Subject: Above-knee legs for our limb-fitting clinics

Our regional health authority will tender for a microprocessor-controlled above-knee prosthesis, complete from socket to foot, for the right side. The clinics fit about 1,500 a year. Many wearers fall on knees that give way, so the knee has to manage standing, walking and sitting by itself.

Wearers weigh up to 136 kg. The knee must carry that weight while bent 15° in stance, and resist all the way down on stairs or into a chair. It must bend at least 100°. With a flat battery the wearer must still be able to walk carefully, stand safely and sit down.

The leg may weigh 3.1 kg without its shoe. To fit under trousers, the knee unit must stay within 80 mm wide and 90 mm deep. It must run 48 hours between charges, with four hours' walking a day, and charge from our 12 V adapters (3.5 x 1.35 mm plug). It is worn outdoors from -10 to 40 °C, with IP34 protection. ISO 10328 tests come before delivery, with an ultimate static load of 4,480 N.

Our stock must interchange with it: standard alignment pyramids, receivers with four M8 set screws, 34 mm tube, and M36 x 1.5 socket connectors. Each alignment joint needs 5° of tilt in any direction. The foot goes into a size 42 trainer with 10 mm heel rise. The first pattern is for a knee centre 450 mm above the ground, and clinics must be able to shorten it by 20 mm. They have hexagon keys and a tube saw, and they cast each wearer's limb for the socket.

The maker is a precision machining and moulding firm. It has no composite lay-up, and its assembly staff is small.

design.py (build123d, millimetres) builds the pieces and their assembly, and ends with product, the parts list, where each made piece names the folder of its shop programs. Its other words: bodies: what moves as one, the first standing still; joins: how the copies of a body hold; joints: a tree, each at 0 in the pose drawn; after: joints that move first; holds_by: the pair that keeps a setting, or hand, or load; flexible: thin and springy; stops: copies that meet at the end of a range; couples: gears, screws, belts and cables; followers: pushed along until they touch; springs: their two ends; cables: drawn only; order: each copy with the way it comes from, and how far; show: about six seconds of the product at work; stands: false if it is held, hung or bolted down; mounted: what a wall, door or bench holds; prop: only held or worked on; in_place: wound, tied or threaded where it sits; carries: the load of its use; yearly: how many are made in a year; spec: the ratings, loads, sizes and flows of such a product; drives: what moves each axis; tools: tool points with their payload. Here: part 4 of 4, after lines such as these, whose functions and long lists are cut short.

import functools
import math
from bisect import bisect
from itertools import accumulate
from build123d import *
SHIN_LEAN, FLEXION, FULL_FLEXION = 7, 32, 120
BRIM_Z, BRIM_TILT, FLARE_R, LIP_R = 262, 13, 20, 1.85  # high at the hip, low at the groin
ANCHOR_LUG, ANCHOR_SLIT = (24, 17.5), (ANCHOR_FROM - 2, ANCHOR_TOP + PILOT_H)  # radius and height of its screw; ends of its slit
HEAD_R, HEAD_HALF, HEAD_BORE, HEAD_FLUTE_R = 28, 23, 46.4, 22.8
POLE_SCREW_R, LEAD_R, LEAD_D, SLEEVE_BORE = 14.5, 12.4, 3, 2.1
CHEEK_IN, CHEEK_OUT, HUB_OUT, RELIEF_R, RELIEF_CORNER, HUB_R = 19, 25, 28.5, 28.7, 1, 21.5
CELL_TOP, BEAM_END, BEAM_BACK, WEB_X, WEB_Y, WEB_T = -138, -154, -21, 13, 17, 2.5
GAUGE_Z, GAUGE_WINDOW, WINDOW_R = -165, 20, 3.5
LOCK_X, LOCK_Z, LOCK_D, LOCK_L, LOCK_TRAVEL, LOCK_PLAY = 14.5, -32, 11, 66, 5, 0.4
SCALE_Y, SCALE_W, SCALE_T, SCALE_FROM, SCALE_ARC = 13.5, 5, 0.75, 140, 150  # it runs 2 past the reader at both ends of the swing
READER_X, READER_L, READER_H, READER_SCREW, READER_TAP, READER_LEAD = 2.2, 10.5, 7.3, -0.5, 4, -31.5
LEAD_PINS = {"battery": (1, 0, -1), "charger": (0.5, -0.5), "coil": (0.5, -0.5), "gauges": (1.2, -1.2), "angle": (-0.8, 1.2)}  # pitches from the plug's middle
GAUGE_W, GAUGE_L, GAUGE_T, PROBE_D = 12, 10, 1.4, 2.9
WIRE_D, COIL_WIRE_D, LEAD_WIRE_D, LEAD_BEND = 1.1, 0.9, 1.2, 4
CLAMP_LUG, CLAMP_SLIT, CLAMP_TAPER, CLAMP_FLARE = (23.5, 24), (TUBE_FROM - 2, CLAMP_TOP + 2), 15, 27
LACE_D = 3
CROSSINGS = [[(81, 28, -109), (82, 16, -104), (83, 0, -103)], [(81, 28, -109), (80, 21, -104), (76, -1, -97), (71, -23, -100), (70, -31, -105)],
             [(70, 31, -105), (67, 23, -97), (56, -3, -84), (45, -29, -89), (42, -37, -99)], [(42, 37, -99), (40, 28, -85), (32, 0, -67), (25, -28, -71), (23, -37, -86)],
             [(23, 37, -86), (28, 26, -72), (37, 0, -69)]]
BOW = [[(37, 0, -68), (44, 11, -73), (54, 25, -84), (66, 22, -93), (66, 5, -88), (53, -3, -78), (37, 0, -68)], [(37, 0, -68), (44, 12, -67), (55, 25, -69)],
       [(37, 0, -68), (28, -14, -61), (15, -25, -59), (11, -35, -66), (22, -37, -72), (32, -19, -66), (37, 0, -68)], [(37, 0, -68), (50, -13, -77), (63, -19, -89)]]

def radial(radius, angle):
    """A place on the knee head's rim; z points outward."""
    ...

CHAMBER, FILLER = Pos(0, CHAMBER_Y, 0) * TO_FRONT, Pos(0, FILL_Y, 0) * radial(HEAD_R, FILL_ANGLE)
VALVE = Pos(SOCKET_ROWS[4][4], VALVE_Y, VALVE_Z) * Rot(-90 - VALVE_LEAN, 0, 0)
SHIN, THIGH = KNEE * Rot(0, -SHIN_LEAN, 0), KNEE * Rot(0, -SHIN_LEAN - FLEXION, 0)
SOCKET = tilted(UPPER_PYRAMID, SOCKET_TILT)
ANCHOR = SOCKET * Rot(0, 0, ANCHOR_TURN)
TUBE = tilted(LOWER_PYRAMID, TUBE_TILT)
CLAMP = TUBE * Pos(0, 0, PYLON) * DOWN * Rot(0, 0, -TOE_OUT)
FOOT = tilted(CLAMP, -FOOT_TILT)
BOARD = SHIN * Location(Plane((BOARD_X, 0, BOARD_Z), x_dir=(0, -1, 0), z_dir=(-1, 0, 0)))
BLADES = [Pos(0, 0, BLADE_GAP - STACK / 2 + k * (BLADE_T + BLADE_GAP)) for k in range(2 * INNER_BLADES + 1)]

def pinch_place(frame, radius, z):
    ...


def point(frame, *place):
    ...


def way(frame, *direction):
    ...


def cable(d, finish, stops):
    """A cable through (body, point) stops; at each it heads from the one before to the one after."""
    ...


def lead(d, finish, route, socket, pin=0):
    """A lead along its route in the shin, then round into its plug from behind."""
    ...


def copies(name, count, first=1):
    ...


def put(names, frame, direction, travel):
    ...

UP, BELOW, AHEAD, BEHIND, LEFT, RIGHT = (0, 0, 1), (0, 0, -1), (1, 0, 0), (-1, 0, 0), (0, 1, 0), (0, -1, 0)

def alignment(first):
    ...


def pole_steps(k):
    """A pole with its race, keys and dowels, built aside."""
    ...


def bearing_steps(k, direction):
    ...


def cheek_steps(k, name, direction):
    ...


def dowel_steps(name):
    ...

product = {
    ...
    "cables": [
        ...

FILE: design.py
        lead(LEAD_WIRE_D, "grey pvc", [(0, CHEEK_IN, READER_LEAD), (0, 23.5, READER_LEAD), (0, 26.4, READER_LEAD - 0.2), (0, 28.6, READER_LEAD - 3.2), (0, 27.4, -42), (-5, 26.5, -56), (-12, 27.5, -64),
                                       (-19.5, 27.5, -70), (-24.5, 23.5, -73.5), (-28.3, 17, -77.5)], "angle", LEAD_PINS["angle"][0]),
        lead(COIL_WIRE_D, "white pvc", [(0, 26.4, -LEAD_R), (0, 27.4, -LEAD_R), (0, 29.6, -LEAD_R - 3), (0.4, 28.8, -21.5), (1, 29.2, -30), (1.1, 29.4, -36), (1.2, 27.4, -43), (-3.6, 26.5, -56.5), (-11, 27.5, -65.2),
                                       (-19, 27.5, -71.5), (-25.2, 22.5, -71.8), (-28.3, 14, -77)], "angle", LEAD_PINS["angle"][1]),
        *[lead(LEAD_WIRE_D, "grey pvc", route + [(-25, -11.5 + 2.5 * pin, -152), (-24, -11.5 + 1.25 * pin, -136), (-27.5, -11.5 + 1.25 * pin, -124)], "gauges", -pin)
          for pin, route in zip(LEAD_PINS["gauges"], ([(-WEB_X - GAUGE_T, -2, GAUGE_Z), (-19, -5, -162)],
                                                      [(WEB_X + GAUGE_T, -3, GAUGE_Z), (16, -10, GAUGE_Z), (13.5, -18, GAUGE_Z), (0, -20, GAUGE_Z), (-16, -18.5, -163)]))],
        *[cable(LACE_D, "#2c2b2f fabric", [("shin", point(FOOT, x, hand * y, z)) for x, y, z in run]) for runs, hands in ((CROSSINGS, (1, -1)), (BOW, (1,))) for run in runs for hand in hands],
    ],
    "order": [
        {"group": "coil", "steps": [{"put": ["Bobbin-1"]}, {"put": ["Winding-1"], "in_place": "wound"}]},
        pole_steps(1), pole_steps(2),
        {"group": "magnet", "steps": [{"put": ["@pole 2"]}, put("Core-1", SHIN, LEFT, 20), put("Core screw-2", SHIN, RIGHT, 25), put("@coil", SHIN, LEFT, 35), put("O-ring-2", SHIN, LEFT, 35),
                                      put("Inner spline-1", SHIN, LEFT, 35)]},
        {"group": "actuator", "steps": [
            {"put": ["Knee head-1"]}, put("@magnet", SHIN, RIGHT, 45), *bearing_steps(2, RIGHT),
            *[put(f"{'Inner' if k % 2 else 'Outer'} blade-{k // 2 + 1}", SHIN, LEFT, 40) for k in range(len(BLADES))],
            put("O-ring-1", SHIN, LEFT, 15), put("@pole 1", SHIN, LEFT, 20), put("Core screw-1", SHIN, LEFT, 25), *bearing_steps(1, LEFT),
            put("Diaphragm-1", THIGH, AHEAD, 10), put("Vent cap-1", THIGH, AHEAD, 10), put("Filling screw-1", THIGH * FILLER, UP, 10),
            put("Angle scale-1", THIGH * radial(HEAD_R, SCALE_FROM + SCALE_ARC / 2), UP, 25), put("Ferrule-2", THIGH, UP, 10)]},
        {"group": "plunger", "steps": [{"put": ["Ball plunger-1", "Detent ball-1"]}]},
        {"group": "bridge", "steps": [{"put": ["Bridge-1"]}, *dowel_steps("Bridge dowel"), put(copies("Bumper", 2), SHIN, UP, 12), put("Spring barrel-1", SHIN, BELOW, 15),
                                      put("Angle reader-1", SHIN, UP, 15), put("Reader screw-1", SHIN, BELOW, 25), put("Lock pin-1", SHIN, UP, 15), put("@plunger", SHIN, BELOW, 25),
                                      put("Extension spring-1", SHIN, BELOW, 95), put("Spring piston-1", SHIN, BELOW, 35), put("Ferrule-1", SHIN, BELOW, 25)]},
        {"group": "load cell", "steps": [{"put": ["Load cell-1"]}, *dowel_steps("Load cell dowel"), put("Strain gauge-1", SHIN, AHEAD, 15), put("Strain gauge-2", SHIN, BEHIND, 15)]},
        {"group": "carrier", "steps": [{"put": ["Cell carrier-1"]}, put(copies("Screw seal", 4), BOARD, BELOW, 25)]},
        {"group": "board", "steps": [{"put": ["Main board-1"]}, put(["Switch-1", "Switch button-1"], BOARD, UP, 10),
                                     put(["Battery socket-1", *copies("Power socket", 2), "Gauge socket-1", "Reader socket-1"], BOARD, UP, 10), put("Cell pad-1", BOARD, BELOW, 10)]},
        {"group": "back", "steps": [{"put": ["Back panel-1"]}, put("Power key-1", SHIN, BEHIND, 15), put(["Charging socket-1", "Charging contacts-1"], SHIN, BEHIND, 25), put("Socket nut-1", SHIN, AHEAD, 20)]},
        {"group": "knee", "steps": [
            {"put": ["Left cheek-1"]}, put(["@actuator", "@bridge"], SHIN, RIGHT, 25), put("@load cell", SHIN, RIGHT, 10),
            cheek_steps(1, "Left cheek-1", LEFT)[1], *cheek_steps(2, "Right cheek-1", RIGHT),
            put(copies("Shell pin", 2), SHIN, LEFT, 12), put(copies("Shell pin", 2, 3), SHIN, RIGHT, 12), put(["Reader sleeve-1", "Coil thermistor-1"], SHIN, LEFT, 20), put("Coil sleeve-1", SHIN, RIGHT, 20),
            put("@carrier", SHIN, BEHIND, 30), put("Battery-1", SHIN, BEHIND, 30), put("Lead grommet-1", SHIN, BEHIND, 25),
            put("@board", SHIN, BEHIND, 15), put(copies("Board screw", 4), SHIN, BEHIND, 12),
            put("Board cover-1", SHIN, BEHIND, 20), put(["Battery plug-1", "Power plug-2", "Gauge plug-1", "Reader plug-1"], SHIN, BEHIND, 10),
            put("Left shell-1", SHIN, LEFT, 40), put("Right shell-1", SHIN, RIGHT, 40), put(copies("Cover screw", 2), SHIN, BEHIND, 20), put(copies("Cover screw", 2, 3), SHIN, AHEAD, 20),
            put("Front panel-1", SHIN, AHEAD, 35), put(copies("Cover screw", 3, 5), SHIN, AHEAD, 25), put("Knee pad-1", SHIN, AHEAD, 25), put(["Badge-1", "Screw cap-1"], SHIN, AHEAD, 12),
            put("Power plug-1", SHIN, BEHIND, 20), put("@back", SHIN, BEHIND, 30), put(copies("Cover screw", 2, 8), SHIN, BEHIND, 25), put("Port cap-1", SHIN, BEHIND, 10)]},
        {"group": "tube", "steps": [{"put": ["Tube receiver-1"]}, put("Tube clamp-1", TUBE, UP, 25), put("Pinch screw-2", pinch_place(CLAMP, *CLAMP_LUG), UP, 20)]},
        {"group": "foot", "steps": [
            {"put": ["Keel-1"]}, put("Heel leaf-1", FOOT, BELOW, 15), put("Splice plate-1", FOOT, BELOW, 10), put(copies("Splice screw", 2), FOOT, BELOW, 35),
            put(copies("Washer", 2), FOOT, UP, 15), put(copies("Lock nut", 2), FOOT, UP, 15), put("Foot adapter-1", FOOT, UP, 20), put("Keel clamp-1", FOOT, BELOW, 12), put(copies("Keel screw", 3), FOOT, BELOW, 28),
            put("Foot cover-1", FOOT, (1, 0, -0.6), 250), put("Sock-1", FOOT, (1, 0, -0.6), 250), put(["Shoe upper-1", "Shoe sole-1"], FOOT, (1, 0, -0.6), 250)]},
        {"group": "plate", "steps": [{"put": ["Socket plate-1"]}, put("Anchor dowel-1", SOCKET, BELOW, 10)]},
        {"group": "valve", "steps": [{"put": ["Air valve-1"]}, put("Valve seal-1", SOCKET * VALVE, UP, 20)]},
        {"put": ["Socket-1"]}, put("@plate", SOCKET, UP, 270), put("Socket anchor-1", SOCKET, BELOW, 10), put(copies("Socket screw", 4), SOCKET, BELOW, 40),
        put("End pad-1", SOCKET, UP, 270), {"put": ["@valve"], "path": [way(SOCKET * VALVE, 0, 0, -25), way(SOCKET, 0, 0, BRIM_Z)]}, put("Valve nut-1", SOCKET * VALVE, UP, 15),
        put("Socket receiver-1", SOCKET, BELOW, 15), put("Pinch screw-1", pinch_place(ANCHOR, *ANCHOR_LUG), UP, 20),
        put("@knee", SOCKET, BELOW, 25), *alignment(1), put("@tube", TUBE, UP, 25), *alignment(5), put("@foot", CLAMP, BELOW, 25), *alignment(9),
    ],
    "show": [
        *[{"move": {"knee": angle - FLEXION}, "seconds": seconds} for _ in range(2) for angle, seconds in ((0, 0.35), (15, 0.25), (2, 0.35), (62, 0.4))],
        {"move": {"knee": FULL_FLEXION - FLEXION}, "seconds": 0.9}, {"move": {"knee": -FLEXION}, "seconds": 1.1},
        {"move": {"lock": LOCK_TRAVEL}, "seconds": 0.4}, {"move": {"lock": 0}, "seconds": 0.4}, {"move": {"knee": 0}, "seconds": 0.5},
    ],
    "stands": False,
    "mounted": ["Socket-1"],
    "carries": [{"on": ["Heel leaf-1", "Keel-1"], "newtons": 1335, "way": way(SHIN, *UP)}],  # a wearer of 136 kg
    "spec": {"grams": 3100, "volts": 7.4, "ip": 34, "run_hours": 48},
}
